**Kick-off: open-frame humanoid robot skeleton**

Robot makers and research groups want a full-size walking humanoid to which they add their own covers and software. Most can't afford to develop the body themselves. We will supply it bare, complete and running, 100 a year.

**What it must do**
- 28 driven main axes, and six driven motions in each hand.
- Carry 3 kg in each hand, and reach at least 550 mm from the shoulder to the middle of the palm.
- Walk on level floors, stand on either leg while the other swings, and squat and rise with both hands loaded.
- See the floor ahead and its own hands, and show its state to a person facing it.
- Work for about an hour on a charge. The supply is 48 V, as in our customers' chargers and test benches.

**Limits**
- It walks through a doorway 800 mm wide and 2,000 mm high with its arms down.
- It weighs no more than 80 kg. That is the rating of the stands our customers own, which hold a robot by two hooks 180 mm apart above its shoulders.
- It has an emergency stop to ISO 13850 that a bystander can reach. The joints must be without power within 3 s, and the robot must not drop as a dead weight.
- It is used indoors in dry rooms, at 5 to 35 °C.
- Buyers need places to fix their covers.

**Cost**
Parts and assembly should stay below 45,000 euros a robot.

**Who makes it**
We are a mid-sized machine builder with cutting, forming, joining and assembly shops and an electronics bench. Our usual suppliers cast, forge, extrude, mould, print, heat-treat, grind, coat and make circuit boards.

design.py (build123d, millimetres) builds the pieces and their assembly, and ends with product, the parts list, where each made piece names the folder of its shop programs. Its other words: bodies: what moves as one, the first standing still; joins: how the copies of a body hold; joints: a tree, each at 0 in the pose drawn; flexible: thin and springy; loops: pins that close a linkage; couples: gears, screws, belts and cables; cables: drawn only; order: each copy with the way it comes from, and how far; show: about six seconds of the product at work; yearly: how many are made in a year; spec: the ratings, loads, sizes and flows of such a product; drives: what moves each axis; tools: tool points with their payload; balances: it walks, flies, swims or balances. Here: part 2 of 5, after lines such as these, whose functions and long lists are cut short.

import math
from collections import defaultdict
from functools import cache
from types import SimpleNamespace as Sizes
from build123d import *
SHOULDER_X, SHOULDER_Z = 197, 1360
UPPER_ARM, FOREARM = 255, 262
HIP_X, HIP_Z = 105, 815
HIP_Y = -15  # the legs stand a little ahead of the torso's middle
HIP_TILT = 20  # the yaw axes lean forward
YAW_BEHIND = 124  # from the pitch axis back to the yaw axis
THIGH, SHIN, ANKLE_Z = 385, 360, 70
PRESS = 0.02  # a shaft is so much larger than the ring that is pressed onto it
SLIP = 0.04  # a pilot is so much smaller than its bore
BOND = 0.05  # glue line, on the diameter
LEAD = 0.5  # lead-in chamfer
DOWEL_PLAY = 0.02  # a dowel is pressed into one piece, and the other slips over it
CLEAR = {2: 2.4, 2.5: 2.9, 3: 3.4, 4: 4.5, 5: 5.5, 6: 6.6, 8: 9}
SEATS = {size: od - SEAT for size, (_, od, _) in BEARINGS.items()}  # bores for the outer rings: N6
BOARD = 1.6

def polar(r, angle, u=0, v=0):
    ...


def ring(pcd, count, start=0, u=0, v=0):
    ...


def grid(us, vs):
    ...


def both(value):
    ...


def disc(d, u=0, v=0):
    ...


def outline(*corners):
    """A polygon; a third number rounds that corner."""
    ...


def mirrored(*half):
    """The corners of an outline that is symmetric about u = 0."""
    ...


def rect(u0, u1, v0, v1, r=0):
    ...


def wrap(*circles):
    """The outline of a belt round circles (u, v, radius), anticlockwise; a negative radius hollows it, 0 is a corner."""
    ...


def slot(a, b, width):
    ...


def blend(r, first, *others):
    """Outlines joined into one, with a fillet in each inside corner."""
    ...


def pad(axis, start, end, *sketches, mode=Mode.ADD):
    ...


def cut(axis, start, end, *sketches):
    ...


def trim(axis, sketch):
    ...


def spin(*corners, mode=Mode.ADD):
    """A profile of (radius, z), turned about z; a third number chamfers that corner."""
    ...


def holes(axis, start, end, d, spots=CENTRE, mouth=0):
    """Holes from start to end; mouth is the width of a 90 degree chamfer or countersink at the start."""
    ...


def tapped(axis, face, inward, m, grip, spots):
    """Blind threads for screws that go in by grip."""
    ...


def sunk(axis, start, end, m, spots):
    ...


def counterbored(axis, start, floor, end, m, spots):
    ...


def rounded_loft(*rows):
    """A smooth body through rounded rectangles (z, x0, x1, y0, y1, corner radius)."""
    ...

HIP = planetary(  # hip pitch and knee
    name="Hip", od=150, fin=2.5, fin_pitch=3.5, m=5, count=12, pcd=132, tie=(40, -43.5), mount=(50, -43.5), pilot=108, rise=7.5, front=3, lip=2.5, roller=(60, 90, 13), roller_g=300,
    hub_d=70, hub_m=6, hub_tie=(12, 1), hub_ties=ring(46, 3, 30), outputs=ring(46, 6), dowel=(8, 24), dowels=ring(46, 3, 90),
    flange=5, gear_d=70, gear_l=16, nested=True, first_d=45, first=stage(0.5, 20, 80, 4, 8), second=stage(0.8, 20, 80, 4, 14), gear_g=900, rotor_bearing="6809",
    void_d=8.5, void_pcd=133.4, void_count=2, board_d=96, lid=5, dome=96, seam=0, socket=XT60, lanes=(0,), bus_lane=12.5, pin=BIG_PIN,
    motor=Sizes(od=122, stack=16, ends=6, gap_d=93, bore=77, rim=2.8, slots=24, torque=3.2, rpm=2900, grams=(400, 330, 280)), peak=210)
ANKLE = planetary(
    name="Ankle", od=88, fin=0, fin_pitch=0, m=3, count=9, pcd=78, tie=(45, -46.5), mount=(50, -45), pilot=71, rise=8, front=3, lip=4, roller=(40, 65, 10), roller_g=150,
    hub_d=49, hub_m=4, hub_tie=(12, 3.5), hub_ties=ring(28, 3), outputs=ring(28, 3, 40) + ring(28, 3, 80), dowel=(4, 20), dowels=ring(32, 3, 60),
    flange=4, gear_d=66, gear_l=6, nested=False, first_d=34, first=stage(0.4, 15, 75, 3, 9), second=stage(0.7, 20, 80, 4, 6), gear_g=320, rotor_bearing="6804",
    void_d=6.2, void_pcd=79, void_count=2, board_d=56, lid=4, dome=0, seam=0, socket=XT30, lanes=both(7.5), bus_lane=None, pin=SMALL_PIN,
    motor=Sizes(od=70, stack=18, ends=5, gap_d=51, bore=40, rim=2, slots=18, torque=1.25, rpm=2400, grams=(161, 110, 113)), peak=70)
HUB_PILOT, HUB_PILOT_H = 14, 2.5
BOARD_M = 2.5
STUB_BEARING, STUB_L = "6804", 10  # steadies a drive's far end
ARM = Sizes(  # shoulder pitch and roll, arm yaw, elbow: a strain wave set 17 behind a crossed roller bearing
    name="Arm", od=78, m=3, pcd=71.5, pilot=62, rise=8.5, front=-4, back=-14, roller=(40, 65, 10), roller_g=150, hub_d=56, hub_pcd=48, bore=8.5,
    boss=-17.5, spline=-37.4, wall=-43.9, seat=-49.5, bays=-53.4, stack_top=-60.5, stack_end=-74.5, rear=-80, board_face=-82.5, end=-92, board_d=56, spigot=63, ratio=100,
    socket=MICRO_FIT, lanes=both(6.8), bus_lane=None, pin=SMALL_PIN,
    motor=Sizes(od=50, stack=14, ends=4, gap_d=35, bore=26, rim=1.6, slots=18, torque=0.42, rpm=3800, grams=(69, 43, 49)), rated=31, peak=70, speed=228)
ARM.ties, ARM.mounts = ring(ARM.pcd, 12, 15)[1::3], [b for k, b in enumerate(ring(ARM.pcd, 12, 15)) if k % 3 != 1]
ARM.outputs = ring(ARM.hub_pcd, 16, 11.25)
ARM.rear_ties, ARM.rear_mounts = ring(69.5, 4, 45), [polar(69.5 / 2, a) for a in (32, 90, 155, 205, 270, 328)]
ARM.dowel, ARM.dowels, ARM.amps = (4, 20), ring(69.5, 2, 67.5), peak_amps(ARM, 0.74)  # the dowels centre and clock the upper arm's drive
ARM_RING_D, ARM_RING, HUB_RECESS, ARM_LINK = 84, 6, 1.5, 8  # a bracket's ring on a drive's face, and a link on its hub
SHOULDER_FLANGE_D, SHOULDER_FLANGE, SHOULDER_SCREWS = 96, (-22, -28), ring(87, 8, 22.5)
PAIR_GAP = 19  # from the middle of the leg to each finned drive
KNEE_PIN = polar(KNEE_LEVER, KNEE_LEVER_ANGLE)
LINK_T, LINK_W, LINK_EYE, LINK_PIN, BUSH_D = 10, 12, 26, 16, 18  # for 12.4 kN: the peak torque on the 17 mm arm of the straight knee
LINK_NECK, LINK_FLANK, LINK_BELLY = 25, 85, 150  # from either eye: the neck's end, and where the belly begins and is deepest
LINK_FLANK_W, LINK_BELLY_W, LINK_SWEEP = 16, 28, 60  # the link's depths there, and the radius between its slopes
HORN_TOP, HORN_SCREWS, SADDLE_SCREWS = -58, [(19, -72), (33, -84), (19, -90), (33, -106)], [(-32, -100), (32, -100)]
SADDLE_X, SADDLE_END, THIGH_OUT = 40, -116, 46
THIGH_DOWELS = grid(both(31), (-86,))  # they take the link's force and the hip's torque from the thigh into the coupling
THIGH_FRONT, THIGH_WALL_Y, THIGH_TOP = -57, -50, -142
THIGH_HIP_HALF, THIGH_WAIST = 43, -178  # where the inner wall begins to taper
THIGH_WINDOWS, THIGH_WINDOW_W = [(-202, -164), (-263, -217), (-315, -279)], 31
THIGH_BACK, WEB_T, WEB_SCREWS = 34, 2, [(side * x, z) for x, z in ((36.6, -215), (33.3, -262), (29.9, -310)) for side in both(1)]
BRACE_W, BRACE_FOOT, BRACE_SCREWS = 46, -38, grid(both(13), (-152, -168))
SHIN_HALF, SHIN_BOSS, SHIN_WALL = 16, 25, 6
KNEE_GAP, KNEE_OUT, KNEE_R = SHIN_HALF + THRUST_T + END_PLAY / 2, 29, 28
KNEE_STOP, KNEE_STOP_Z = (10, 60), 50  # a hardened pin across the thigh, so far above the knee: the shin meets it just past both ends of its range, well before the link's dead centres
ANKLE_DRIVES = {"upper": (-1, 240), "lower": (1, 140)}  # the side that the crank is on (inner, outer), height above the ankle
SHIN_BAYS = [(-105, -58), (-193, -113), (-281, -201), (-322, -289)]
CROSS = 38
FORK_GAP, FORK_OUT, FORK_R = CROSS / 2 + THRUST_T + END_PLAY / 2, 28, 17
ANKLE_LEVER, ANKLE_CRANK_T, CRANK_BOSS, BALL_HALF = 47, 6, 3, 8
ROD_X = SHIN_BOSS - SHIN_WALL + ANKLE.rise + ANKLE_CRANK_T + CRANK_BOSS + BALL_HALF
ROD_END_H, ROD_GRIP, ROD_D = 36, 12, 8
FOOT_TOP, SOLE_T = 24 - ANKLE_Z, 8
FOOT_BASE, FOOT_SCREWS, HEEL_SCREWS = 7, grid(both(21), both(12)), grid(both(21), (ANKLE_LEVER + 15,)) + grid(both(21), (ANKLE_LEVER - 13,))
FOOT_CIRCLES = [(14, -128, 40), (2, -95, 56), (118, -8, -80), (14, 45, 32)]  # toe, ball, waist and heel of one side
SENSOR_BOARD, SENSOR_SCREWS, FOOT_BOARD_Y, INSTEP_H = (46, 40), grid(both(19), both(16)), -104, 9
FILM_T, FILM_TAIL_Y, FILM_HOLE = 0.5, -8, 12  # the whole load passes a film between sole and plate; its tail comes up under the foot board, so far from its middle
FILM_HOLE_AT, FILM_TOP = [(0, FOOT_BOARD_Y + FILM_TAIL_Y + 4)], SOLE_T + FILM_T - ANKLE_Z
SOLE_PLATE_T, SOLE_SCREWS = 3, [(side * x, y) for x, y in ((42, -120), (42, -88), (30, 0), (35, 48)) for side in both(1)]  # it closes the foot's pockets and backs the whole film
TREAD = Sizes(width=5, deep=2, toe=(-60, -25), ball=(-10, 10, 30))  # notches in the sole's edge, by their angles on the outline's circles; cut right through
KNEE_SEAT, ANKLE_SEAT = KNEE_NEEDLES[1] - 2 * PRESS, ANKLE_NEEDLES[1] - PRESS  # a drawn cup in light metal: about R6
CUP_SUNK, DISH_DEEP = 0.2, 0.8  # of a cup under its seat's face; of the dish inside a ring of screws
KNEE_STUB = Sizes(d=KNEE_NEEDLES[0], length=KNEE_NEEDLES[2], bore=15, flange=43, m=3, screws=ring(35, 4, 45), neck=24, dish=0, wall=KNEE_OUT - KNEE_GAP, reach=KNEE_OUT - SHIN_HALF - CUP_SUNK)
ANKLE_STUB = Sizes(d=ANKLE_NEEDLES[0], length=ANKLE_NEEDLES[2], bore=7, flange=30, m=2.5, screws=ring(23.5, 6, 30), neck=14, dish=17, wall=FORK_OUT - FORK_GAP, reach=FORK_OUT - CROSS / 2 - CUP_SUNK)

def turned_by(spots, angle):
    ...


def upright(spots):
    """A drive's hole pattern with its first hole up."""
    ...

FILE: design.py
def make_knee_link():
    """Alike at both ends. Its belly keeps it from buckling, and faces backward, away from the thigh's front wall."""
    front = [(-LINK_W / 2, 0, 0), (-LINK_W / 2, -LINK_NECK, LINK_SWEEP), (-LINK_FLANK_W / 2, -LINK_FLANK, LINK_SWEEP)]
    back = [(-y, z, r) for y, z, r in front] + [(LINK_BELLY_W - LINK_FLANK_W / 2, -LINK_BELLY, LINK_SWEEP)]
    upper = front[::-1] + back
    shank = outline(*upper, *[(y, -THIGH - z, r) for y, z, r in upper[::-1]])
    with BuildPart() as link:
        pad("x", *both(LINK_T / 2), blend(20, disc(LINK_EYE), shank, disc(LINK_EYE, 0, -THIGH)))
        holes("x", LINK_T / 2, -LINK_T / 2, BUSH_D, [(0, 0), (0, -THIGH)], mouth=LEAD)
    return link.part


def make_link_bush():
    with BuildPart() as bush:
        spin((LINK_PIN / 2 + 0.02, -LINK_T / 2, 0.4), (BUSH_D / 2, -LINK_T / 2, 0.3), (BUSH_D / 2, LINK_T / 2, 0.3), (LINK_PIN / 2 + 0.02, LINK_T / 2, 0.4))
    return bush.part


def make_stub(s, stock=0, dished=True):
    """A flanged journal that goes through a fork's cheek into a bearing. z = 0: the cheek's outside. stock: what is left on it for grinding."""
    with BuildPart() as pin:
        spin((s.bore / 2, 2.5, 1), (s.flange / 2, 2.5, LEAD), (s.flange / 2, 0), ((s.neck - SLIP) / 2 + stock, 0), ((s.neck - SLIP) / 2 + stock, -s.reach, 0.3 + stock), (s.d / 2 + stock, -s.reach),
             (s.d / 2 + stock, -s.reach - s.length, LEAD + stock), (s.bore / 2, -s.reach - s.length))
        holes("z", 2.5, 0, CLEAR[s.m], s.screws)
        if s.dish and dished:
            holes("z", 2.5, 2.5 - DISH_DEEP, s.dish)
    return pin.part


def make_needle_bearing(d, od, width):
    """The needles are drawn as the ring that they fill, with its running clearance."""
    with BuildPart() as cup:
        spin(((d + SLIP) / 2, 0, 0.3), (od / 2, 0, LEAD), (od / 2, width, LEAD), ((d + SLIP) / 2, width, 0.3))
    return cup.part


def stub_seat(axis, outside, s, at):
    """The holes for a flanged journal in a cheek."""
    inside = outside - math.copysign(s.wall, outside)
    holes(axis, outside, inside, s.neck, [at], mouth=LEAD)
    holes(axis, outside, inside, s.m, [(at[0] + u, at[1] + v) for u, v in upright(s.screws)])


@cache
def make_left_thigh():
    """A channel with three windows in front; the web closes its back."""
    knee, end, notch = -THIGH, -THIGH - KNEE_R, -THIGH + 42
    with BuildPart() as thigh:
        pad("y", THIGH_FRONT, 42, outline((12, HORN_TOP), (THIGH_OUT, HORN_TOP, 4), (THIGH_OUT, -120), (KNEE_OUT, knee + 22), (KNEE_OUT, end), (-KNEE_OUT, end), (-KNEE_OUT, knee + 22), (-THIGH_HIP_HALF, THIGH_WAIST),
                                          (BRACE_FOOT, THIGH_WAIST), (BRACE_FOOT, THIGH_TOP, 2), (12, THIGH_TOP, 14)))
        trim("x", outline((THIGH_FRONT, HORN_TOP), (THIGH_FRONT, knee + 30, 60), (-KNEE_R + 6, end, 24), (KNEE_R, end, 26), (KNEE_R, knee + 40), (THIGH_BACK, knee + 62), (THIGH_BACK, -165), (42, -135), (42, -66), (0, -84, 40)))
        cut("y", THIGH_WALL_Y, 50, outline((SADDLE_X, 0), (SADDLE_X, -125, 11), (26, knee + 62, 11), (KNEE_GAP, knee + 45, 11), (KNEE_GAP, end - 5), (-KNEE_GAP, end - 5), (-KNEE_GAP, knee + 45, 11),
                                           (-26, knee + 62, 11), (-34.5, -205, 11), (-30, -180, 11), (-30, 0)))
        cut("y", THIGH_FRONT, THIGH_WALL_Y, rect(*both(KNEE_GAP), end - 20, notch, 5.5), *[rect(*both(THIGH_WINDOW_W / 2), *w, 5.5) for w in THIGH_WINDOWS])
        cut("x", -50, 50, rect(-36, 22, -243, -188, 12), rect(-36, 16, -312, -253, 12))  # side windows
        cut("y", THIGH_FRONT, THIGH_FRONT + 2, slot((34, -66), (34, -72), 7))
        cut("y", THIGH_FRONT, THIGH_FRONT + 3, *[slot((u, v), (u, v - 4), 9.5) for u, v in HORN_SCREWS])
        holes("y", THIGH_FRONT, THIGH_WALL_Y, CLEAR[5], HORN_SCREWS)
        holes("x", THIGH_OUT, SADDLE_X, CLEAR[5], SADDLE_SCREWS)
        holes("x", THIGH_OUT, SADDLE_X, HIP.dowel[0] + DOWEL_PLAY, THIGH_DOWELS)
        holes("x", BRACE_FOOT, -30, 5, BRACE_SCREWS)
        holes("x", *both(THIGH_OUT), KNEE_STOP[0] - PRESS, [(0, knee + KNEE_STOP_Z)])
        tapped("y", THIGH_BACK, -1, 3, 6, WEB_SCREWS)
        tapped("y", THIGH_FRONT, 1, 3, 3, grid(both(10), (-209.5, -271)))  # for the covers, in the bars between the windows
        for side in both(1):
            stub_seat("x", side * KNEE_OUT, KNEE_STUB, (0, knee))
    return thigh.part


def make_right_thigh():
    with BuildPart() as thigh:
        add(mirror(make_left_thigh(), Plane.YZ, mode=Mode.PRIVATE))
    return thigh.part


def make_thigh_web():
    with BuildPart() as web:
        pad("z", 0, WEB_T, outline(*mirrored((41.5, -168, 3), (40, -215), (32.5, -321, 3))))
        cut("z", 0, WEB_T, *[rect(*both(8), low - 6, low + 20, 5) for low, _ in THIGH_WINDOWS[:2]], rect(*both(SHIN_HALF + 2), -330, -292, 5))
        holes("z", 0, WEB_T, CLEAR[3], WEB_SCREWS)
    return web.part


BRACE_X = HIP.end - PAIR_GAP - STUB_L  # the end of the pitch drive's stub


def make_thigh_brace():
    """Bows from the thigh's inner wall to a bearing on the pitch drive's cover."""
    out, inner = BRACE_X - 2, BRACE_X + STUB_L - 1
    with BuildPart() as brace:
        pad("y", *both(BRACE_W / 2), outline((out, 24), (out, -78, 130), (BRACE_FOOT - 7, -143, 12), (BRACE_FOOT - 7, -177), (BRACE_FOOT, -177), (BRACE_FOOT, THIGH_TOP + 0.5), (-24, THIGH_TOP + 0.5),
                                             (-24, THIGH_TOP + 4), (inner, -78, 110), (inner, 24)))
        trim("x", wrap((0, 0, BRACE_W / 2 - 1), (-15, -170, 7), (15, -170, 7)))
        holes("x", out, BRACE_X + 7, SEATS[STUB_BEARING], mouth=LEAD)
        holes("x", out, inner, 28)
        holes("x", BRACE_FOOT - 7, BRACE_FOOT, CLEAR[5], BRACE_SCREWS)
    return brace.part


@cache
def make_left_shin():
    """A ladder frame round the two ankle drives, forked at both ends."""
    ankle, r = -SHIN, ANKLE.od / 2 + 5.5
    levels = [ankle + height for _, height in ANKLE_DRIVES.values()]
    with BuildPart() as shin:
        pad("x", *both(SHIN_HALF), wrap((*KNEE_PIN, LINK_EYE / 2 + 1), (0, levels[0], r), (0, levels[1], r), (-102, ankle + 50, -80), (-FORK_R, ankle + 34, 0),
                                        (FORK_R, ankle + 34, 0), (102, ankle + 50, -80), (0, levels[1], r), (0, levels[0], r), (0, 0, 24)))
        pad("y", *both(FORK_R), outline(*mirrored((SHIN_HALF, ankle + 66), (SHIN_HALF, ankle + 56, 12), (FORK_OUT, ankle + 38, 8), (FORK_OUT, ankle - FORK_R))))
        cut("x", *both(FORK_OUT), rect(*both(FORK_R), ankle - FORK_R, ankle) - disc(2 * FORK_R, 0, ankle))
        cut("y", -60, 60, rect(*both(FORK_GAP), ankle - 40, ankle + 33, 7), rect(*both(LINK_T / 2 + 0.5), -51, 80, 5.4))
        for side, height in ANKLE_DRIVES.values():
            at, wall = [(0, ankle + height)], side * (SHIN_BOSS - SHIN_WALL)
            pad("x", side * SHIN_HALF, side * SHIN_BOSS, disc(2 * r - 3, *at[0]))
            holes("x", -side * SHIN_HALF, wall, ANKLE.od + 1, at, mouth=LEAD)
            holes("x", wall, side * SHIN_BOSS, ANKLE.pilot, at, mouth=LEAD)
            holes("x", wall, side * SHIN_BOSS, ANKLE.m, [(u, v + ankle + height) for u, v in turned_by(ANKLE.mounts, 180)])
        for (low, high), floor in zip(SHIN_BAYS, (-5, -22, -22, -4)):
            for side in both(1):
                cut("y", side * 60, -side * floor, rect(*both(10), low, high, 5.5))
        for side in both(1):
            holes("x", side * SHIN_HALF, 0, KNEE_SEAT, mouth=LEAD)
            stub_seat("x", side * FORK_OUT, ANKLE_STUB, (0, ankle))
            tapped("x", side * SHIN_HALF, -side, 3, 4, [(8, -285)])  # for the covers, in the bars between the bays
        tapped("y", -r, 1, 3, 4, grid(both(8), (-197,)))
        holes("x", SHIN_HALF, -SHIN_HALF, LINK_PIN - PRESS, [KNEE_PIN], mouth=LEAD)
    return shin.part


def make_right_shin():
    with BuildPart() as shin:
        add(mirror(make_left_shin(), Plane.YZ, mode=Mode.PRIVATE))
    return shin.part


def make_ankle_cross():
    with BuildPart() as cross:
        pad("z", -15, 15, rect(*both(CROSS / 2), *both(CROSS / 2), 5))
        for axis in "xy":
            for side in both(1):
                holes(axis, side * CROSS / 2, 0, ANKLE_SEAT, mouth=LEAD)
    return cross.part


def make_ankle_crank():
    with BuildPart() as crank:
        pad("z", 0, ANKLE_CRANK_T, wrap((0, 0, 21), (-ANKLE_LEVER, 0, 9)))
        pad("z", ANKLE_CRANK_T, ANKLE_CRANK_T + CRANK_BOSS, disc(14, -ANKLE_LEVER))
        holes("z", 0, ANKLE_CRANK_T, HUB_PILOT, mouth=LEAD)
        holes("z", ANKLE_CRANK_T, 0, CLEAR[ANKLE.hub_m], ANKLE.outputs)
        holes("z", 0, ANKLE_CRANK_T, ANKLE.dowel[0] + DOWEL_PLAY, ANKLE.dowels)
        holes("z", 0, ANKLE_CRANK_T + CRANK_BOSS, 8, [(-ANKLE_LEVER, 0)])
    return crank.part


def make_push_rod(height):
    """M8 at both ends. Origin: its middle."""
    half = height / 2 - ROD_END_H + ROD_GRIP
    with BuildPart() as rod:
        spin((0, -half), (ROD_D / 2, -half, 0.8), (ROD_D / 2, half, 0.8), (0, half))
    return rod.part


def make_rod_eye():
    with BuildPart() as eye:
        pad("x", -4, 4, disc(26))
        pad("z", -ROD_END_H, -11, disc(11.5))
        pad("z", -ROD_END_H, 5 - ROD_END_H, outline(*ring(13 / math.cos(math.pi / 6), 6, 30)))
        holes("z", -ROD_END_H, 16 - ROD_END_H, ROD_D)
        Sphere(9.53, mode=Mode.SUBTRACT)
    return eye.part


def make_ball(d, neck, half, bore):
    """A rod end's ball, with the long necks that let it tilt far."""
    with BuildPart() as ball:
        Sphere(d / 2)
        pad("z", -half, half, disc(neck))
        trim("x", rect(*both(d), *both(half)))
        holes("z", -half, half, bore)
    return ball.part


def make_jam_nut():
    with BuildPart() as nut:
        pad("z", 0, 4, outline(*ring(13 / math.cos(math.pi / 6), 6)) - disc(8))
    return nut.part


def make_foot_fork():
    """Carries the roll axis. Origin: the ankle."""
    base = FOOT_TOP + FOOT_BASE
    with BuildPart() as fork:
        pad("z", FOOT_TOP, base, rect(*both(28), *both(FORK_OUT), 6))
        for side in both(1):
            pad("y", side * FORK_GAP, side * FORK_OUT, wrap((0, 0, 15), (-15, base, 0), (15, base, 0)))
            stub_seat("y", side * FORK_OUT, ANKLE_STUB, (0, 0))
        holes("z", base, FOOT_TOP, CLEAR[5], FOOT_SCREWS)
    return fork.part


def make_heel_post():
    """The heel shaft that both rods push on, on its post."""
    base, half = FOOT_TOP + FOOT_BASE, ROD_X - BALL_HALF
    with BuildPart() as post:
        pad("z", FOOT_TOP, base, rect(*both(28), ANKLE_LEVER - 18, ANKLE_LEVER + 21, 6))
        pad("x", *both(14), wrap((ANKLE_LEVER, 0, 8), (ANKLE_LEVER - 8, base, 0), (ANKLE_LEVER + 16, base, 0), (ANKLE_LEVER + 16, base + 6, 0)))
        pad("x", *both(half), disc(16, ANKLE_LEVER))
        holes("z", base, FOOT_TOP, CLEAR[5], HEEL_SCREWS)
        for side in both(1):
            tapped("x", side * half, -side, 8, 9, [(ANKLE_LEVER, 0)])
    return post.part


def foot_outline():
    return wrap(*FOOT_CIRCLES, *[(-u, v, r) for u, v, r in FOOT_CIRCLES[::-1]])


def make_foot_plate():
    under = FILM_TOP + SOLE_PLATE_T
    with BuildPart() as foot:
        pad("z", under, FOOT_TOP, foot_outline())
        chamfer(foot.edges().group_by(Axis.Z)[-1], 3)
        cut("z", under, FOOT_TOP - 3.5, rect(*both(44), -160, -125, 17), rect(*both(51), -115, -93, 8), rect(*both(46), -83, -56, 8), rect(*both(35), -52, -19, 8), rect(*both(15), -15, 71, 8))
        holes("z", FOOT_TOP, under, 5, FOOT_SCREWS + HEEL_SCREWS)
        holes("z", FOOT_TOP, under, FILM_HOLE, FILM_HOLE_AT)
        holes("y", -168, -160, 4, [(0, under + 4.5)])  # for the toe cap
        tapped("z", under, 1, 3, 7, SOLE_SCREWS)
        tapped("z", FOOT_TOP, -1, BOARD_M, 6, [(u, v + FOOT_BOARD_Y) for u, v in SENSOR_SCREWS])
    return foot.part


def make_sole_plate(countersunk=True):
    with BuildPart() as plate:
        pad("z", 0, SOLE_PLATE_T, foot_outline())
        holes("z", 0, SOLE_PLATE_T, FILM_HOLE, FILM_HOLE_AT)
        if countersunk:
            sunk("z", 0, SOLE_PLATE_T, 3, SOLE_SCREWS)
    return plate.part


def make_thigh_plug(width, length, height):
    """The coupling of the knee's or the lower leg's lead."""
    with BuildPart() as plug:
        pad("z", 0, height, rect(*both(width / 2), *both(length / 2), 2))
        cut("z", height - 1, height, rect(*both(width), *both(0.5)))
    return plug.part


def make_sole():
    toe, ball = FOOT_CIRCLES[:2]
    rims = [[polar(r + out, a, u, v) for out in (TREAD.width / 2 - TREAD.deep, TREAD.width)] for (u, v, r), angles in ((toe, TREAD.toe), (ball, TREAD.ball)) for a in angles]
    with BuildPart() as sole:
        pad("z", 0, SOLE_T, foot_outline())
        cut("z", 0, SOLE_T, *[slot(*[(side * u, v) for u, v in ends], TREAD.width) for ends in rims for side in both(1)])
    return sole.part


def make_instep():
    """A low dome over the forefoot, with a well for the load board."""
    w, l = SENSOR_BOARD
    with BuildPart() as instep:
        add(rounded_loft((0, -49, 49, -160, -58, 38), (6, -46, 46, -155, -60, 36), (INSTEP_H + 2, -36, 36, -141, -67, 24)))
        add(rounded_loft((0, -46, 46, -157, -61, 35), (INSTEP_H - 2.5, -41, 41, -149, -64, 32)), mode=Mode.SUBTRACT)
        pad("z", 0, INSTEP_H, *[disc(8, u, v + FOOT_BOARD_Y) for u, v in SENSOR_SCREWS])
        cut("z", INSTEP_H, INSTEP_H + 3, rect(*both(w / 2 + 2), FOOT_BOARD_Y - l / 2 - 2, FOOT_BOARD_Y + l / 2 + 2, 3))
        cut("z", 0, INSTEP_H, rect(*both(14), FOOT_BOARD_Y - 17, FOOT_BOARD_Y + 17, 4))
        holes("z", 0, INSTEP_H, CLEAR[BOARD_M], [(u, v + FOOT_BOARD_Y) for u, v in SENSOR_SCREWS])
    return instep.part


def make_load_film():
    """Four zones: toe, heel and both sides of the ball."""
    with BuildPart() as film:
        pad("z", 0, FILM_T, foot_outline())
    return film.part


def make_limb_board(size=SENSOR_BOARD):
    """The outline of the foot's and the forearm's boards."""
    with BuildPart() as board:
        pad("z", 0, BOARD, rect(*both(size[0] / 2), *both(size[1] / 2), 2))
        holes("z", 0, BOARD, 2.7, SENSOR_SCREWS)
    return board.part


# ---------------------------------------------------------------- arm and hand
# Arm pieces are drawn for the left arm as it hangs, the elbow's axis fore and aft.
TORSO_HALF = 100
PITCH_FACE = TORSO_HALF - SHOULDER_FLANGE[1]  # the shoulder pitch drive's face, from the robot's middle
FORK_BASE = PITCH_FACE + ARM.rise - HUB_RECESS - SHOULDER_X
ROLL_Y = -40  # the shoulder roll drive's face; the elbow drive's lies as far behind
CHEEK_Y = ROLL_Y - ARM.rise + HUB_RECESS
FORK_HALF, CHEEK_SCREWS = 35, grid((FORK_BASE + ARM_LINK / 2,), (-27, -11, 11, 27))
CHEEK_DISH, CHEEK_DOTS = 40, grid((-43, -27), both(23))  # the dots are threads for the covers
STRAP_X, STRAP_HALF, STRAP_RISE = -32, 9, 10  # holds the cable on the cheek
CHEEK_CABLE, CABLE_HOLE, SMALL_CABLE_HOLE = FORK_BASE + 17, 13, 10
SADDLE_UNDER, SADDLE_TOP, SADDLE_WAY = -64, -42, 13  # the way is open to the rear, for the yaw drive's two plugs and a finger on their latches
SADDLE_SLEEVE, SADDLE_HALF, SLEEVE_BORE = -21, 34, ARM.od + 2.6  # a sleeve stiffens the ring, so that all eight screws share the arm's moment
SADDLE_DOWELS = [(v, u) for u, v in ARM.dowels]  # the drive hangs face down
ARM_YAW_FACE = SADDLE_UNDER + ARM.end
ELBOW_TOP = UPPER_ARM + ARM_YAW_FACE - ARM.rise + HUB_RECESS
ELBOW_NECK, ELBOW_WEB, ELBOW_ROOF, ELBOW_SCOOP = 68, 22, 16, 3
COLLAR_HOLES, COLLAR_DOWN, COLLAR_DEEP = range(15, 360, 30), 6, 5  # round the neck, for the covers' pegs
ELBOW_SCREWS = [at for at in ARM.outputs if abs(at[1]) < 15]
FOREARM_TOP, FOREARM_TUBE, FOREARM_END, FOREARM_D = -43, -54, -114, 57
FOREARM_FLUTES, FLUTE_D, FLUTE_END, FOREARM_DOTS = ring(FOREARM_D + 8, 8, 22.5), 11, -98, (-82, -92, -102)
FOREARM_SCREWS, FOREARM_CABLE = ring(51.6, 4, 45) + ring(51.6, 2), FOREARM_TOP - 1.5
SEAM = 0.6  # where two shells meet
SERVO = Sizes(d=46, length=50, lid=12, rise=8, hub_d=32, bore=7, lip=4, mounts=ring(40, 6, 30), outputs=ring(24, 4, 45), rated=5, peak=11, speed=230)  # forearm roll and neck
SERVO_PLUG, SERVO_PLUG_AT, SERVO_PLUG_IN = (14.5, 6, 16), (-5, -14), 6  # XT30 2+2, in the case's back
PLUG_ROOM = 1.5  # round a plug that stands in a bracket
SPINE_TOP = FOREARM + FOREARM_END + SERVO.lip - SERVO.rise
WRIST_CROSS, WRIST_GAP, WRIST_OUT, WRIST_PIN = 19, 10.6, 17, 5
WRIST_BUSH = Sizes(d=7, length=5, flange=11, t=1)
WRIST_PINS = {"Wrist pin": 12, "Long wrist pin": 40}  # the long one is driven right through; with it out, so are the two short ones
WRIST_BALL, WRIST_BALL_HALF, ACTUATOR_L, ACTUATOR_FORCE = (21, 19), 7, 127, 200
SPINE_BOARD_Z, SPINE_BOARD_X, FOREARM_BOARD = 92, -12, (62, 44)
HAND_PLATE = (-20, -25)
HAND_SCREWS = grid(both(6), both(17))
PALM_ROWS = [(-25, -17, 19, -25, 25, 15), (-42, -18, 24, -34, 34, 15), (-70, -13, 27, -42, 42, 13), (-98, -3, 27, -44, 44, 10), (-114, 3, 26, -44, 44, 8)]
KNUCKLE, FINGER_YS = (14, -124), (-31.5, -10.5, 10.5, 31.5)
FINGER_DRIVE = Sizes(head=7.5, half=3.5, neck=12, end=48, side=14, screw=28, square=4, hub=7.5, wheel=5)
FINGER_RATING, THUMB_RATING = (1.1, 2, 120), (1.1, 2, 60)  # the same worm stage, behind a motor of 6 W and of 3 W
WORM_HOLDS = 5  # N m, locked: the thumb's 45 N at its peak put 4.8 on a single finger
KNUCKLE_LEVER = Sizes(t=2, width=11, reach=15, hole=6.5, play=0.2)  # steel, let into a digit's sides: it spreads the key's torque in the nylon
PAD = (14, 8, 2)  # rubber
FINGER_PAD, THUMB_PAD = (Location(Plane((x, 0, -44), x_dir=(0, 0, 1), z_dir=(-1, 0, 0))) * Rot(0, tilt, 0) for x, tilt in ((-5, 0), (-8.4, -6)))
KEY_SEAT, TIE_PIN_SEAT = FINGER_DRIVE.square + 0.1, 2.03  # a knuckle's key and a link's pin are bonded in
PHALANX, FINGER_HALF, FINGER_CHANNEL, FINGER_R = 40, 9, (-3.8, 5.6), 8.5
TIE_ROOT, TIE_END, TIE_T = polar(5.5, -40), polar(5.5, -140), 1.5  # the crossed link that curls a finger
TIE_L = math.dist(TIE_ROOT, (TIE_END[0], TIE_END[1] - PHALANX))
THUMB_AT, THUMB_SLOPE, THUMB_REACH, THUMB_LEAD = (-6, -37, -52), 42, 62, -KNUCKLE_LEVER.reach


def hub_seat(axis, face, inward, spots, wall=ARM_LINK):
    """A link's recess, cable hole and screw holes for an arm drive's hub."""
    holes(axis, face, face + inward * HUB_RECESS, ARM.hub_d + SLIP, mouth=0.3)
    holes(axis, face, face + inward * wall, CABLE_HOLE)
    holes(axis, face, face + inward * wall, CLEAR[3], spots)


def ring_seat(face, inward):
    """A bracket's pilot bore and countersunk holes for an arm drive's face."""
    holes("y", face, face + inward * ARM_RING, ARM.pilot, mouth=LEAD)
    sunk("y", face + inward * ARM_RING, face, ARM.m, ARM.mounts)


def make_shoulder_fork():
    """The base on the pitch drive's hub, with the rear cheek. Origin: the roll axis."""
    rear = ROLL_Y - ARM.end + STUB_L
    with BuildPart() as fork:
        pad("x", FORK_BASE, FORK_BASE + ARM_LINK, rect(CHEEK_Y, rear, *both(FORK_HALF)))
        pad("y", rear - 9, rear, wrap((0, 0, 24), (FORK_BASE + 20, FORK_HALF - 10, 10), (FORK_BASE, FORK_HALF, 0), (FORK_BASE, -FORK_HALF, 0), (FORK_BASE + 20, 10 - FORK_HALF, 10)))
        x, y = FORK_BASE + ARM_LINK + 11, rear - 20
        pad("z", *both(FORK_HALF), rect(x - 11, x, y, y + 11) - disc(22, x, y))
        hub_seat("x", FORK_BASE, 1, ARM.outputs[::2])
        holes("y", rear, rear - 7, SEATS[STUB_BEARING], mouth=LEAD)
        holes("y", rear, rear - 9, 28)
        tapped("y", CHEEK_Y, 1, 4, 8, CHEEK_SCREWS)
    return fork.part


def make_shoulder_cheek():
    with BuildPart() as cheek:
        pad("y", CHEEK_Y - ARM_LINK, CHEEK_Y, outline((FORK_BASE, -FORK_HALF, 3), (FORK_HALF, -FORK_HALF, FORK_HALF), (FORK_HALF, FORK_HALF, FORK_HALF), (FORK_BASE, FORK_HALF, 3)))
        chamfer(cheek.edges().group_by(Axis.Y)[0], 1)
        hub_seat("y", CHEEK_Y, -1, ARM.outputs)
        holes("y", CHEEK_Y - ARM_LINK, CHEEK_Y - ARM_LINK + DISH_DEEP, CHEEK_DISH)
        holes("y", CHEEK_Y - ARM_LINK, CHEEK_Y, 2.5, CHEEK_DOTS)
        holes("y", CHEEK_Y - ARM_LINK, CHEEK_Y, SMALL_CABLE_HOLE, [(CHEEK_CABLE, 0)])
        holes("y", CHEEK_Y - ARM_LINK, CHEEK_Y, CLEAR[4], CHEEK_SCREWS)
        holes("y", CHEEK_Y - ARM_LINK, CHEEK_Y, 3, grid((STRAP_X,), both(STRAP_HALF)))
    return cheek.part


def make_cable_strap():
    """The cable runs along x."""
    with BuildPart() as strap:
        pad("z", 0, 1.5, slot((0, -STRAP_HALF), (0, STRAP_HALF), 6))
        pad("x", *both(2), wrap((0, STRAP_RISE, 4), (-4, 0, 0), (4, 0, 0)))
        cut("x", *both(3), slot((0, -3), (0, STRAP_RISE), 5.4))
        holes("z", 0, 1.5, CLEAR[3], grid((0,), both(STRAP_HALF)))
    return strap.part


def make_arm_saddle():
    """A cup round the shoulder roll drive's face, on a block that carries the upper arm's drive."""
    front, step, corner = ROLL_Y - ARM_RING, SADDLE_UNDER + 10, 10.5
    with BuildPart() as saddle:
        pad("z", SADDLE_UNDER, step, disc(ARM.od))
        pad("z", step, SADDLE_TOP, blend(8, disc(ARM.od), rect(*both(26), front, 0)))
        pad("y", front, SADDLE_SLEEVE, wrap((0, 0, ARM_RING_D / 2), *[(x, SADDLE_TOP, 0) for x in both(SADDLE_HALF)]))
        cut("y", ROLL_Y, SADDLE_SLEEVE, wrap((0, 0, SLEEVE_BORE / 2), *[(x, SADDLE_TOP + corner, corner) for x in both(18)]))  # its floor takes two screws' heads
        cut("z", SADDLE_UNDER, SADDLE_TOP, rect(*both(SADDLE_WAY), -9, 60, 6))
        cut("z", SADDLE_UNDER, SADDLE_TOP - 6, disc(56))
        ring_seat(ROLL_Y, -1)
        holes("z", SADDLE_TOP, SADDLE_UNDER, CLEAR[ARM.m], upright(ARM.rear_mounts))
        holes("z", SADDLE_TOP, SADDLE_UNDER, ARM.dowel[0] - PRESS, SADDLE_DOWELS)
    return saddle.part


def collar_holes():
    """Mouth, way, diameter and depth of each."""
    return [((*polar(ELBOW_NECK / 2, a), ELBOW_TOP - COLLAR_DOWN), (*polar(-1, a), 0), CLEAR[3], COLLAR_DEEP) for a in COLLAR_HOLES]

@cache
def make_left_elbow_bracket():
    """A hollow neck on the arm's hub, hollowed on the inner side for the forearm, with a sleeve round the elbow drive."""
    r, back, foot = ELBOW_NECK / 2, -ROLL_Y + ARM_RING, ARM_RING_D / 2 + 1
    with BuildPart() as bracket:
        pad("z", foot, ELBOW_TOP, disc(ELBOW_NECK))
        pad("y", ELBOW_WEB, back, blend(8, disc(ARM_RING_D), rect(-20, 26, 0, ELBOW_TOP - 30)))
        cut("y", -r, back, outline((-r - 10, ELBOW_TOP - 12), (-20, ELBOW_TOP - 22, 10.5), (-20, foot), (-r - 10, foot)))
        cut("z", foot, ELBOW_TOP - ELBOW_ROOF, outline(*mirrored((28, -28, 27), (28, ELBOW_WEB - 3, 12))))
        cut("y", -r, -20, rect(*both(9), foot - 10, ELBOW_TOP - 26, 8))  # the cable leaves here
        cut("y", -r, ELBOW_SCOOP - r, rect(*both(r), ELBOW_TOP - 23, ELBOW_TOP - 11))
        holes("y", ELBOW_WEB, -ROLL_Y, SLEEVE_BORE)
        ring_seat(-ROLL_Y, 1)
        hub_seat("z", ELBOW_TOP, -1, ELBOW_SCREWS, ELBOW_ROOF)
        add([Solid.make_cylinder(d / 2, depth, Plane(at, z_dir=way)) for at, way, d, depth in collar_holes()], mode=Mode.SUBTRACT)
    return bracket.part


def make_right_elbow_bracket():
    with BuildPart() as bracket:
        add(mirror(make_left_elbow_bracket(), Plane.YZ, mode=Mode.PRIVATE))
    return bracket.part


def make_forearm_bracket():
    """Origin: the elbow axis."""
    face, (x, y), (w, d) = -CHEEK_Y, SERVO_PLUG_AT, (size / 2 + PLUG_ROOM for size in SERVO_PLUG[:2])
    with BuildPart() as bracket:
        pad("y", face, face + ARM_LINK, blend(20, disc(64), rect(*both(22), FOREARM_TUBE, 0)))
        pad("z", FOREARM_TUBE, FOREARM_TOP, blend(20, disc(FOREARM_D + 2), rect(*both(22), 0, face)))
        hub_seat("y", face, 1, ARM.outputs[::2])
        cut("z", FOREARM_TUBE, FOREARM_TOP, rect(*both(8), -8, face - 9, 7), rect(x - w, x + w, -y - 2 * d, d - y + 2, 3))  # the way for the cable, and for the servo's plug
        holes("y", face + ARM_LINK, face - 12, SMALL_CABLE_HOLE, [(0, FOREARM_CABLE)])
        counterbored("z", FOREARM_TOP, FOREARM_TUBE + 6, FOREARM_TUBE, 2.5, FOREARM_SCREWS)
    return bracket.part


def make_forearm_housing():
    r, bore, lip = FOREARM_D / 2, SERVO.d / 2 + 0.2, FOREARM_END + SERVO.lip
    with BuildPart() as housing:
        spin((bore, FOREARM_TUBE, LEAD), (r, FOREARM_TUBE, 0.3), (r, lip), (r + 1.5, lip, 0.3), (r + 1.5, FOREARM_END, LEAD), (SERVO.hub_d / 2 + 1, FOREARM_END, 0.3), (SERVO.hub_d / 2 + 1, lip), (bore, lip))
        cut("z", FOREARM_TUBE, FLUTE_END, *[disc(FLUTE_D, *at) for at in FOREARM_FLUTES])
        tapped("z", FOREARM_TUBE, -1, 2.5, 6, FOREARM_SCREWS)
        holes("z", FOREARM_END, lip, CLEAR[2.5], SERVO.mounts)
        holes("y", -r, 1.6 - r, 2.2, grid((0,), FOREARM_DOTS))
        holes("x", *both(FOREARM_D), 3, grid((0,), (-70, -102)))  # threads for the covers
    return housing.part


def make_servo_case():
    s = SERVO
    with BuildPart() as case:
        spin((s.hub_d / 2 + 0.1, 0), (s.d / 2, 0, LEAD), (s.d / 2, s.lid - s.length + SEAM), (s.d / 2 - SEAM, s.lid - s.length), (s.d / 2, s.lid - s.length - SEAM), (s.d / 2, -s.length, 1),
             (s.bore / 2, -s.length, 1), (s.bore / 2, -10), (s.hub_d / 2 + 2, -10), (s.hub_d / 2 + 2, -7), (s.hub_d / 2 + 0.1, -7))
        holes("z", 0, -6.5, 2.5, s.mounts)
        cut("z", -s.length, SERVO_PLUG_IN - s.length, Pos(*SERVO_PLUG_AT) * rect(*both((SERVO_PLUG[0] - PRESS) / 2), *both((SERVO_PLUG[1] - PRESS) / 2), 1))
    return case.part


def make_angled_plug():
    """Its leads leave sideways, under a cap."""
    width, depth, height = SERVO_PLUG
    with BuildPart() as plug:
        pad("z", 0, height, rect(*both(width / 2), *both(depth / 2), 1))
        chamfer(plug.edges().group_by(Axis.Z)[-1], 0.8)
    return plug.part


def make_servo_output():
    s = SERVO
    with BuildPart() as output:
        spin((s.bore / 2, s.rise, 1), (s.hub_d / 2, s.rise, LEAD), (s.hub_d / 2, -7.1), (s.hub_d / 2 + 1.9, -7.1), (s.hub_d / 2 + 1.9, -9.9), (s.bore / 2, -9.9))
        holes("z", s.rise, -1, 3, s.outputs)
    return output.part


def make_forearm_spine():
    """Runs from the forearm's servo to the wrist's fork, between the two actuators. Origin: the wrist."""
    x, half, under = WRIST_BALL[0], WRIST_BALL[1] - WRIST_BALL_HALF, SPINE_TOP - 5
    with BuildPart() as spine:
        pad("z", under, SPINE_TOP, blend(5.5, disc(44), rect(0, x + 7, -5, 5)))
        pad("y", -5, 5, outline((-7, 20), (7, 20), (7, ACTUATOR_L - 16, 6), (x + 7, ACTUATOR_L - 5, 6), (x + 7, under), (SPINE_BOARD_X, under), (SPINE_BOARD_X, 62, 6), (-7, 48, 6)))
        pad("y", *both(half), disc(10, x, ACTUATOR_L))
        pad("x", -7, 7, outline(*mirrored((5, 42), (5, 34, 8), (WRIST_OUT, 24, 6), (WRIST_OUT, -7))))
        pad("x", SPINE_BOARD_X, SPINE_BOARD_X + 5, *[rect(*both(20), SPINE_BOARD_Z + z - 4, SPINE_BOARD_Z + z + 4, 3) for z in both(19)])
        cut("y", *both(WRIST_OUT), rect(-7, 7, -7, 0) - disc(14))
        cut("x", -7, 7, rect(*both(WRIST_GAP), -20, 19, 4))
        holes("y", -WRIST_OUT, WRIST_OUT, WRIST_PIN - PRESS)
        holes("y", -half, half, 3, [(x, ACTUATOR_L)])
        holes("x", SPINE_BOARD_X, SPINE_BOARD_X + 5, BOARD_M, [(v, u + SPINE_BOARD_Z) for u, v in SENSOR_SCREWS])
        holes("z", SPINE_TOP, under, CLEAR[3], SERVO.outputs)
        cut("y", -5, 5, rect(-7, 7, under - 20, under, 5.5))  # cable way
        holes("z", SPINE_TOP, under - 2, 7.5)
    return spine.part


def make_wrist_cross():
    with BuildPart() as cross:
        pad("z", -6.5, 6.5, rect(*both(WRIST_CROSS / 2), *both(WRIST_CROSS / 2), 3))
        for axis in "xy":
            for side in both(1):
                holes(axis, side * WRIST_CROSS / 2, 0, WRIST_BUSH.d - PRESS, mouth=0.3)
    return cross.part


def make_wrist_bush():
    """Origin: under its flange."""
    b, bore = WRIST_BUSH, (WRIST_PIN + SLIP) / 2
    with BuildPart() as bush:
        spin((bore, b.t), (b.flange / 2, b.t), (b.flange / 2, 0), (b.d / 2, 0), (b.d / 2, b.t - b.length, 0.3), (bore, b.t - b.length))
    return bush.part


def make_hand_flange():
    """The hand's fork, with the lug that the actuators push on."""
    x, half = WRIST_BALL[0], WRIST_BALL[1] - WRIST_BALL_HALF
    with BuildPart() as flange:
        pad("z", *HAND_PLATE, rect(*both(WRIST_OUT), *both(22), 8))
        for side in both(1):
            pad("x", side * WRIST_GAP, side * WRIST_OUT, wrap((0, 0, 7), (-7, HAND_PLATE[0], 0), (7, HAND_PLATE[0], 0)))
        pad("y", -7, 7, rect(WRIST_OUT, x, -5, 5))
        pad("y", *both(half), disc(10, x) & rect(WRIST_OUT, 2 * x, -x, x))
        holes("x", -WRIST_OUT, x + 5, WRIST_PIN - PRESS)
        for side in both(1):
            tapped("y", side * half, -side, 3, 6, [(x, 0)])
        holes("z", *HAND_PLATE, CLEAR[3], HAND_SCREWS)
        holes("z", *HAND_PLATE, SMALL_CABLE_HOLE)
    return flange.part


def make_actuator_case():
    """A linear servo with a self-locking screw. Origin: its upper ball."""
    with BuildPart() as case:
        pad("y", -2, 2, disc(16), rect(-5, 5, -14, -5))
        pad("z", -14, -68, rect(-12, 12, -12, 12, 2.5))
        for z in (-26, -58):  # the motor's stack, between its two end bells
            cut("z", z + SEAM / 2, z - SEAM / 2, square(26) - rect(*both(12 - SEAM), *both(12 - SEAM), 2))
        pad("z", -68, -82, disc(14))
        holes("z", -82, -34, 8.1)
        Sphere(5.53, mode=Mode.SUBTRACT)
    return case.part


def make_actuator_rod():
    """Origin: its lower ball."""
    with BuildPart() as rod:
        pad("y", -2, 2, disc(16), rect(-3, 3, 5, 16))
        pad("z", 16, ACTUATOR_L - 50, disc(8))
        Sphere(5.53, mode=Mode.SUBTRACT)
    return rod.part


def drive_socket(place):
    """The pocket and the screw hole for a finger drive."""
    d = FINGER_DRIVE
    add(place * Solid.make_box(d.side + 0.4, d.side + 0.4, d.end, Plane((-d.side / 2 - 0.2, -d.side / 2 - 0.2, 0))), mode=Mode.SUBTRACT)
    for width, start in ((CLEAR[2] + 0.2, 0), (4.6, d.side / 2 + 3.2)):
        add(place * Solid.make_cylinder(width / 2, 40, Plane((start, 0, d.screw), z_dir=(1, 0, 0))), mode=Mode.SUBTRACT)


def thumb_root(side=1):
    """The drive that swings the thumb lies across the palm."""
    return Location(Plane((THUMB_AT[0], side * THUMB_AT[1], THUMB_AT[2]), x_dir=(-1, 0, 0), z_dir=(0, side, 0)))


def palm_panel(inset):
    return outline(*mirrored((24 - inset, -46 - inset, 5 - inset), (39 - inset, inset - 107, 5 - inset)))


@cache
def make_left_palm():
    x, y, z = THUMB_AT
    with BuildPart() as seams:  # round the panel on the back of the hand
        pad("x", 12, 30, palm_panel(0) - palm_panel(SEAM + 0.4))
        add(rounded_loft(*[(level, x0, x1 - SEAM, y0 + SEAM, y1 - SEAM, r - SEAM) for level, x0, x1, y0, y1, r in PALM_ROWS]), mode=Mode.SUBTRACT)
    with BuildPart() as palm:
        add(rounded_loft(*PALM_ROWS))
        add(seams.part, mode=Mode.SUBTRACT)
        cut("z", HAND_PLATE[1], -72, rect(4, 17, -13, 13, 4))  # the controller's bay
        cut("z", HAND_PLATE[1], -38, rect(-6, 10, -7, 7, 4))
        cut("y", -8, 26, outline((-12, -37, 2), (-11, -62, 2), (-3, -86, 2), (3, -86, 2), (3, -37, 2)))
        cut("x", 9, 16, rect(*both(36), -77, -66, 3))  # the drives' leads
        cut("z", z + 13, -76, outline((-40, y - 20), (x + 12, y - 20), (x + 12, y + 11.5, 6), (-40, y + 11.5)))
        holes("y", -10, -40, 4.5, [(5.5, z + 11)])
        for at in FINGER_YS:
            drive_socket(Pos(KNUCKLE[0], at, KNUCKLE[1]))
        drive_socket(thumb_root())
        holes("z", HAND_PLATE[1], HAND_PLATE[1] - 10, 2.3, HAND_SCREWS)
    return palm.part


def make_right_palm():
    with BuildPart() as palm:
        add(mirror(make_left_palm(), Plane.XZ, mode=Mode.PRIVATE))
    return palm.part


def make_hand_controller():
    with BuildPart() as controller:
        pad("x", 4, 9, rect(-9, 9, -68, -40, 1))
    return controller.part


def make_finger_drive_case():
    """A micro motor with a worm stage. Origin: its output, along y; the motor points up."""
    d = FINGER_DRIVE
    with BuildPart() as case:
        pad("y", *both(d.half), blend(1, disc(2 * d.head), rect(-6, 6, 0, d.neck)))
        pad("z", d.neck, d.end, rect(*both(d.side / 2), *both(d.side / 2), 1))
        pad("y", d.half, d.half + TIE_T + 0.3, disc(2, *TIE_ROOT))
        holes("y", *both(d.half), d.hub + 0.1)
        holes("y", *both(d.wheel / 2 + 0.1), 12.2)
        holes("x", d.side / 2, 1, 2, [(0, d.screw)])
    return case.part


def square(side):
    return rect(*both(side / 2), *both(side / 2))


def make_finger_drive_wheel():
    d = FINGER_DRIVE
    with BuildPart() as wheel:
        pad("y", *both(d.half), disc(d.hub))
        pad("y", *both(d.wheel / 2), disc(12))
        cut("y", *both(d.half), square(d.square + 0.02))
    return wheel.part


def make_knuckle_key():
    with BuildPart() as key:
        pad("y", *both(FINGER_HALF), square(FINGER_DRIVE.square))
    return key.part


def lever_outline(play=0):
    s = KNUCKLE_LEVER
    return slot((0, 0), (0, -s.reach), s.width + 2 * play)


def make_knuckle_lever():
    s = KNUCKLE_LEVER
    with BuildPart() as lever:
        pad("z", 0, s.t, lever_outline() - square(FINGER_DRIVE.square + BOND))
        holes("z", 0, s.t, s.hole, [(0, -s.reach)])
    return lever.part


def lever_seats(axis, sides=both(1)):
    """Each with a peg for the lever's tail."""
    s = KNUCKLE_LEVER
    for side in sides:
        cut(axis, side * (FINGER_HALF - s.t), side * 2 * FINGER_HALF, lever_outline(s.play) - disc(s.hole - s.play, 0, -s.reach))


def make_phalanx():
    """A channel over the drive's head and the link."""
    with BuildPart() as phalanx:
        pad("y", *both(FINGER_HALF), slot((0, 0), (0, -PHALANX), 2 * FINGER_R))
        trim("z", rect(*both(FINGER_R + 0.5), *both(FINGER_HALF), 4))
        cut("y", *FINGER_CHANNEL, rect(-10, FINGER_R - 2.2, -PHALANX - 10, 10), rect(0, 10, -10, 10), rect(0, 10, -PHALANX - 10, 9 - PHALANX))
        cut("y", *both(FINGER_HALF), square(KEY_SEAT))
        lever_seats("y")
        holes("y", *both(FINGER_HALF), 3.1, [(0, -PHALANX)])
    return phalanx.part


def make_finger_tie():
    with BuildPart() as tie:
        pad("z", 0, TIE_T, slot((0, 0), (TIE_L, 0), 4.8) - disc(6.6, 4.2, 3.6))  # the notch clears the knuckle's key
        holes("z", 0, TIE_T, 2.2, [(0, 0), (TIE_L, 0)])
    return tie.part


def make_middle_phalanx():
    half = FINGER_DRIVE.half
    with BuildPart() as middle:
        pad("y", *both(half), blend(3, disc(16), rect(-4, 4, -36, 0)))
        pad("y", -7, 7, rect(-6, 6, -28, -11, 2))
        holes("y", *both(half), 3.2)
        holes("y", *both(half), TIE_PIN_SEAT, [TIE_END])
    return middle.part


def make_fingertip():
    with BuildPart() as tip:
        add(rounded_loft((-54, -5, 1, -4, 4, 2.5), (-48, -6, 4, -6.5, 6.5, 4), (-38, -6.5, 6, -7.5, 7.5, 4), (-28, -6.5, 6.5, -7.5, 7.5, 3)))
        cut("z", -28, -36.5, rect(*both(4.1), *both(FINGER_DRIVE.half + 0.1)))
        cut("z", -28, -29.6, rect(*both(5.3), *both(FINGER_DRIVE.half + 0.3)))
        pad_seat(FINGER_PAD)
    return tip.part


def pad_seat(place):
    add(place * Solid.extrude(rect(*both(PAD[0] / 2 + 0.3), *both(10)), (0, 0, 6)), mode=Mode.SUBTRACT)


def make_finger_pad():
    with BuildPart() as rubber:
        pad("z", 0, PAD[2], rect(*both(PAD[0] / 2), *both(PAD[1] / 2), 3))
    return rubber.part


def thumb_knuckle():
    """In the thumb's base, which swings about z and reaches out along -y."""
    return Pos(0, -6, 2) * Rot(-THUMB_SLOPE, 0, 0) * Pos(0, 0, -THUMB_REACH) * Rot(0, 0, -90)


def make_thumb_base():
    with BuildPart() as base:
        add(thumb_knuckle() * rounded_loft((10, -11, 12, -10, 10, 5), (30, -14, 13, -12, 12, 7), (THUMB_REACH - 6, -12, 12, -10, 10, 7)))
        pad("z", *both(FINGER_HALF), slot((0, 0), (0, -16), 2 * FINGER_R))
        cut("z", *both(FINGER_CHANNEL[1]), rect(-20, 20, -9, 20))
        cut("z", *both(FINGER_HALF), square(KEY_SEAT))
        lever_seats("z", (1,))
        drive_socket(thumb_knuckle())
        holes("z", 12, -12, 4, [(0, THUMB_LEAD)])  # the thumb's lead passes inside the lever's peg
    return base.part


def make_thumb():
    with BuildPart() as thumb:
        add(rounded_loft((-56, -11, -4, -4, 4, 3), (-48, -10, 2, -7, 7, 5), (-30, -8, 8, -9, 9, 6), (-8, -9, 9, -9.5, 9.5, 5)))
        pad("y", *both(FINGER_HALF), slot((0, 0), (0, -12), 2 * FINGER_R))
        cut("y", *FINGER_CHANNEL, rect(-12, 12, -9.5, 12))
        cut("y", *both(FINGER_HALF), square(KEY_SEAT))
        lever_seats("y")
        pad_seat(THUMB_PAD)
    return thumb.part


# ---------------------------------------------------------------- pelvis, torso and head
PELVIS_AT = Pos(0, HIP_Y, HIP_Z) * Rot(HIP_TILT, 0, 0)
SHELF_R, SHELF_RIM, SHELF_BLOCK = 61, 106, 132
KEEL_HALF, CHEEK_T, KEEL_Z = 24, 12, 1008
SHELF_SCREWS, KEEL_SCREWS, WAIST_BAR = [(YAW_BEHIND + y, 120) for y in (-38, 0, 38)], [(y, 1020) for y in (-42, 4, 50)], (-53, 992)
IMU_SCREWS = grid(both(15), (YAW_BEHIND - 38,))
FRAME_IN, FRAME_Y, FRAME_FOOT, FRAME_TOP, TOP_T = 80, 75, 1055, 1407, 5
FRAME_MID = (FRAME_IN + TORSO_HALF) / 2
FLOOR_UNDER, FLOOR_TOP, FLOOR_END = 1032, 1046, 1043
FOOT_BOLTS, TOP_BOLTS, EYE_Y, EYE_Z = (-66, 0, 66), (-67, 67), -50, 1461
FRONT_SCREWS = grid((-31, -10.5, 10.5, 31), (1040,))
SPLICE_SCREWS = grid(both(5.5), (1066, 1096, 1126))
BACK_SCREWS = grid(both(FRAME_MID), (1081, 1165, 1258))
TRAY_Y, TRAY_T, TRAY_BOLTS = -42, 8, (1150, 1260)
MAIN_BOARD, MAIN_Z, STANDOFF = (150, 138), 1203, 10
MAIN_SCREWS, COMPUTER_SCREWS = grid((-70, 0, 70), both(63)), grid(both(46), both(38))
POWER_BOARD, POWER_Y, POWER_SCREWS, POWER_POSTS = (146, 66), -36, grid(both(26.5), (-17, 26)), (25, 25)
# In front on the leg power board, each of another size, so that no plug fits its neighbour: place, size, pitch and hole of the pins.
POWER_PLUGS = {"Brake socket": (-6, (10.2, 13, 5.2), 5, 1.8), "Power socket": (14, (15.5, 16, 8.4), 7.2, 2.8), "Battery socket": (47, (21, 20, 10.5), 11, 4.5)}  # XT30, XT60, XT90
LEG_OUTLETS, ARM_OUTLETS = {"knee": 13.5, "hip pitch": 40, "pelvis": 58}, {"ankles": 15, "arm": 52}  # along the boards' rear edges, on each side
POWER_PINS = {piece: (hole, [(x + u, size[1] - 3 - POWER_BOARD[1] / 2) for u in both(pitch / 2)]) for piece, (x, size, pitch, hole) in POWER_PLUGS.items()}
MAIN_UNITS = {"Radio card": ((-3, -4), (30, 52, 4)), "Storage card": ((34, -48), (64, 22, 3.5)), "Supply terminal": ((-56, 63), (16, 11, 9))}  # place on the board, size
TOP_PLUGS = {"Computer supply": -34, "Neck yaw": -15, "Computer": 18, "Computer cards": 38, "Neck pitch": 57.5}  # along the main board's edges
MAIN_PEG = 3, [(TOP_PLUGS["Computer supply"], 62.3)]  # the hole for that header's peg
FOOT_PLUGS = {"Arm buses": (-54, -60), "Ankle buses": (-37, -40), "Leg buses": (-24, -46), "Inertial unit": (-11, -20)}  # and where each lead meets its power board
BATTERY, BATTERY_Z, BATTERY_SCREWS = (150, 150, 100), 1215, grid(both(60), both(60))  # 39 cells 21700 lie fore and aft in 7 rows of up to 6, behind their protection board
BACK_T, BACK_BEND, BACK_HALF, BACK_EDGE, BACK_DEEP, BACK_SPAN = 2, 2, 78, TORSO_HALF - 1, 45, (1058, 1290)  # the back plate is a hat round the battery
BACK_Y, BACK_SLOTS = FRAME_Y + BACK_DEEP, [((x, BATTERY_Z - 45), (x, BATTERY_Z + 45)) for x in range(-45, 46, 18)]
STOP_AT, CONTACTOR_AT, CONVERTER_AT, CONTACTOR, CONVERTER = (0, 1088), (-48, 1087), (48, 1087), (44, 52, 48), (50, 54, 26)
UNIT_SCREWS, BAR_UNIT, BAR_SCREWS = grid((0,), both(20)), (70, 22, 40), grid(both(27), (0,))
BACK_UNITS = {"Contactor": (CONTACTOR_AT, UNIT_SCREWS), "Converter": (CONVERTER_AT, UNIT_SCREWS), "Stop relay": ((-37, 1127), BAR_SCREWS), "Braking clamp": ((37, 1127), BAR_SCREWS)}
COMPUTER, FAN, FAN_SCREWS = (104, 90, 30), (50, 10), grid(both(20), both(20))
NECK_FOOT, HEAD_LEADS = FRAME_TOP + SERVO.rise, (-15, -9)  # where the display's and the camera's leads pass the top plate
NECK_SERVO_X = 27
NECK_HALF, NECK_RIB = NECK_SERVO_X + SERVO.lip, 3  # four ribs in the sleeve centre the servo
NECK_ROWS = [(1436, -58, 58, -48, 48, 42), (1446, -60, 60, -50, 50, 42), (1458, -52, 52, -42, 42, 34), (1472, -38, 38, -31, 31, 20), (1492, -33, 33, -26, 26, 12), (1518, -31, 31, -24, 24, 10)]
HEAD_ROWS = [(-40, -54, 54, -92, 22, 26), (-22, -66, 66, -94, 40, 26), (5, -68, 68, -90, 52, 26), (40, -67, 67, -82, 60, 24), (85, -70, 70, -78, 62, 20), (142, -75, 75, -74, 54, 16)]
HEAD_WALL, FACE_HALF, BROW = 2.5, 55, 29
NAPE_Y, NAPE = 10, [(61, -30), (61, -14), (54, -4, 20), (41, 4)]  # squares off the rear wall's lower edge beside the neck
CAMERA_TILT = 40  # below the horizon. With its field of 87 x 58 degrees it sees from 11 to 69 down, and to 14 above the horizon with the neck raised
CAMERA, CAMERA_AT, CAMERA_SCREWS = (90, 25, 25), Pos(0, -66, -19) * Rot(90 + CAMERA_TILT, 0, 0), grid(both(22.5), (0,))
HOOD_ROWS = [(0, -46, 46, -13.5, 13.5, 13), (40, -64, 64, -28, 20, 20)]  # the chin opens before the camera, wider than its field
DISPLAY, DISPLAY_Z, CARRIER_Y, CARRIER_SCREWS = (105, 65, 5), 97, (-76, -60), grid((-66,), (66, 112))
CARRIER_BOW = 280  # the radius of its lower edge


def in_world(y, z):
    """A place in the tilted pelvis, as seen from the side."""
    at = (PELVIS_AT * Pos(0, y, z)).position
    return at.Y, at.Z
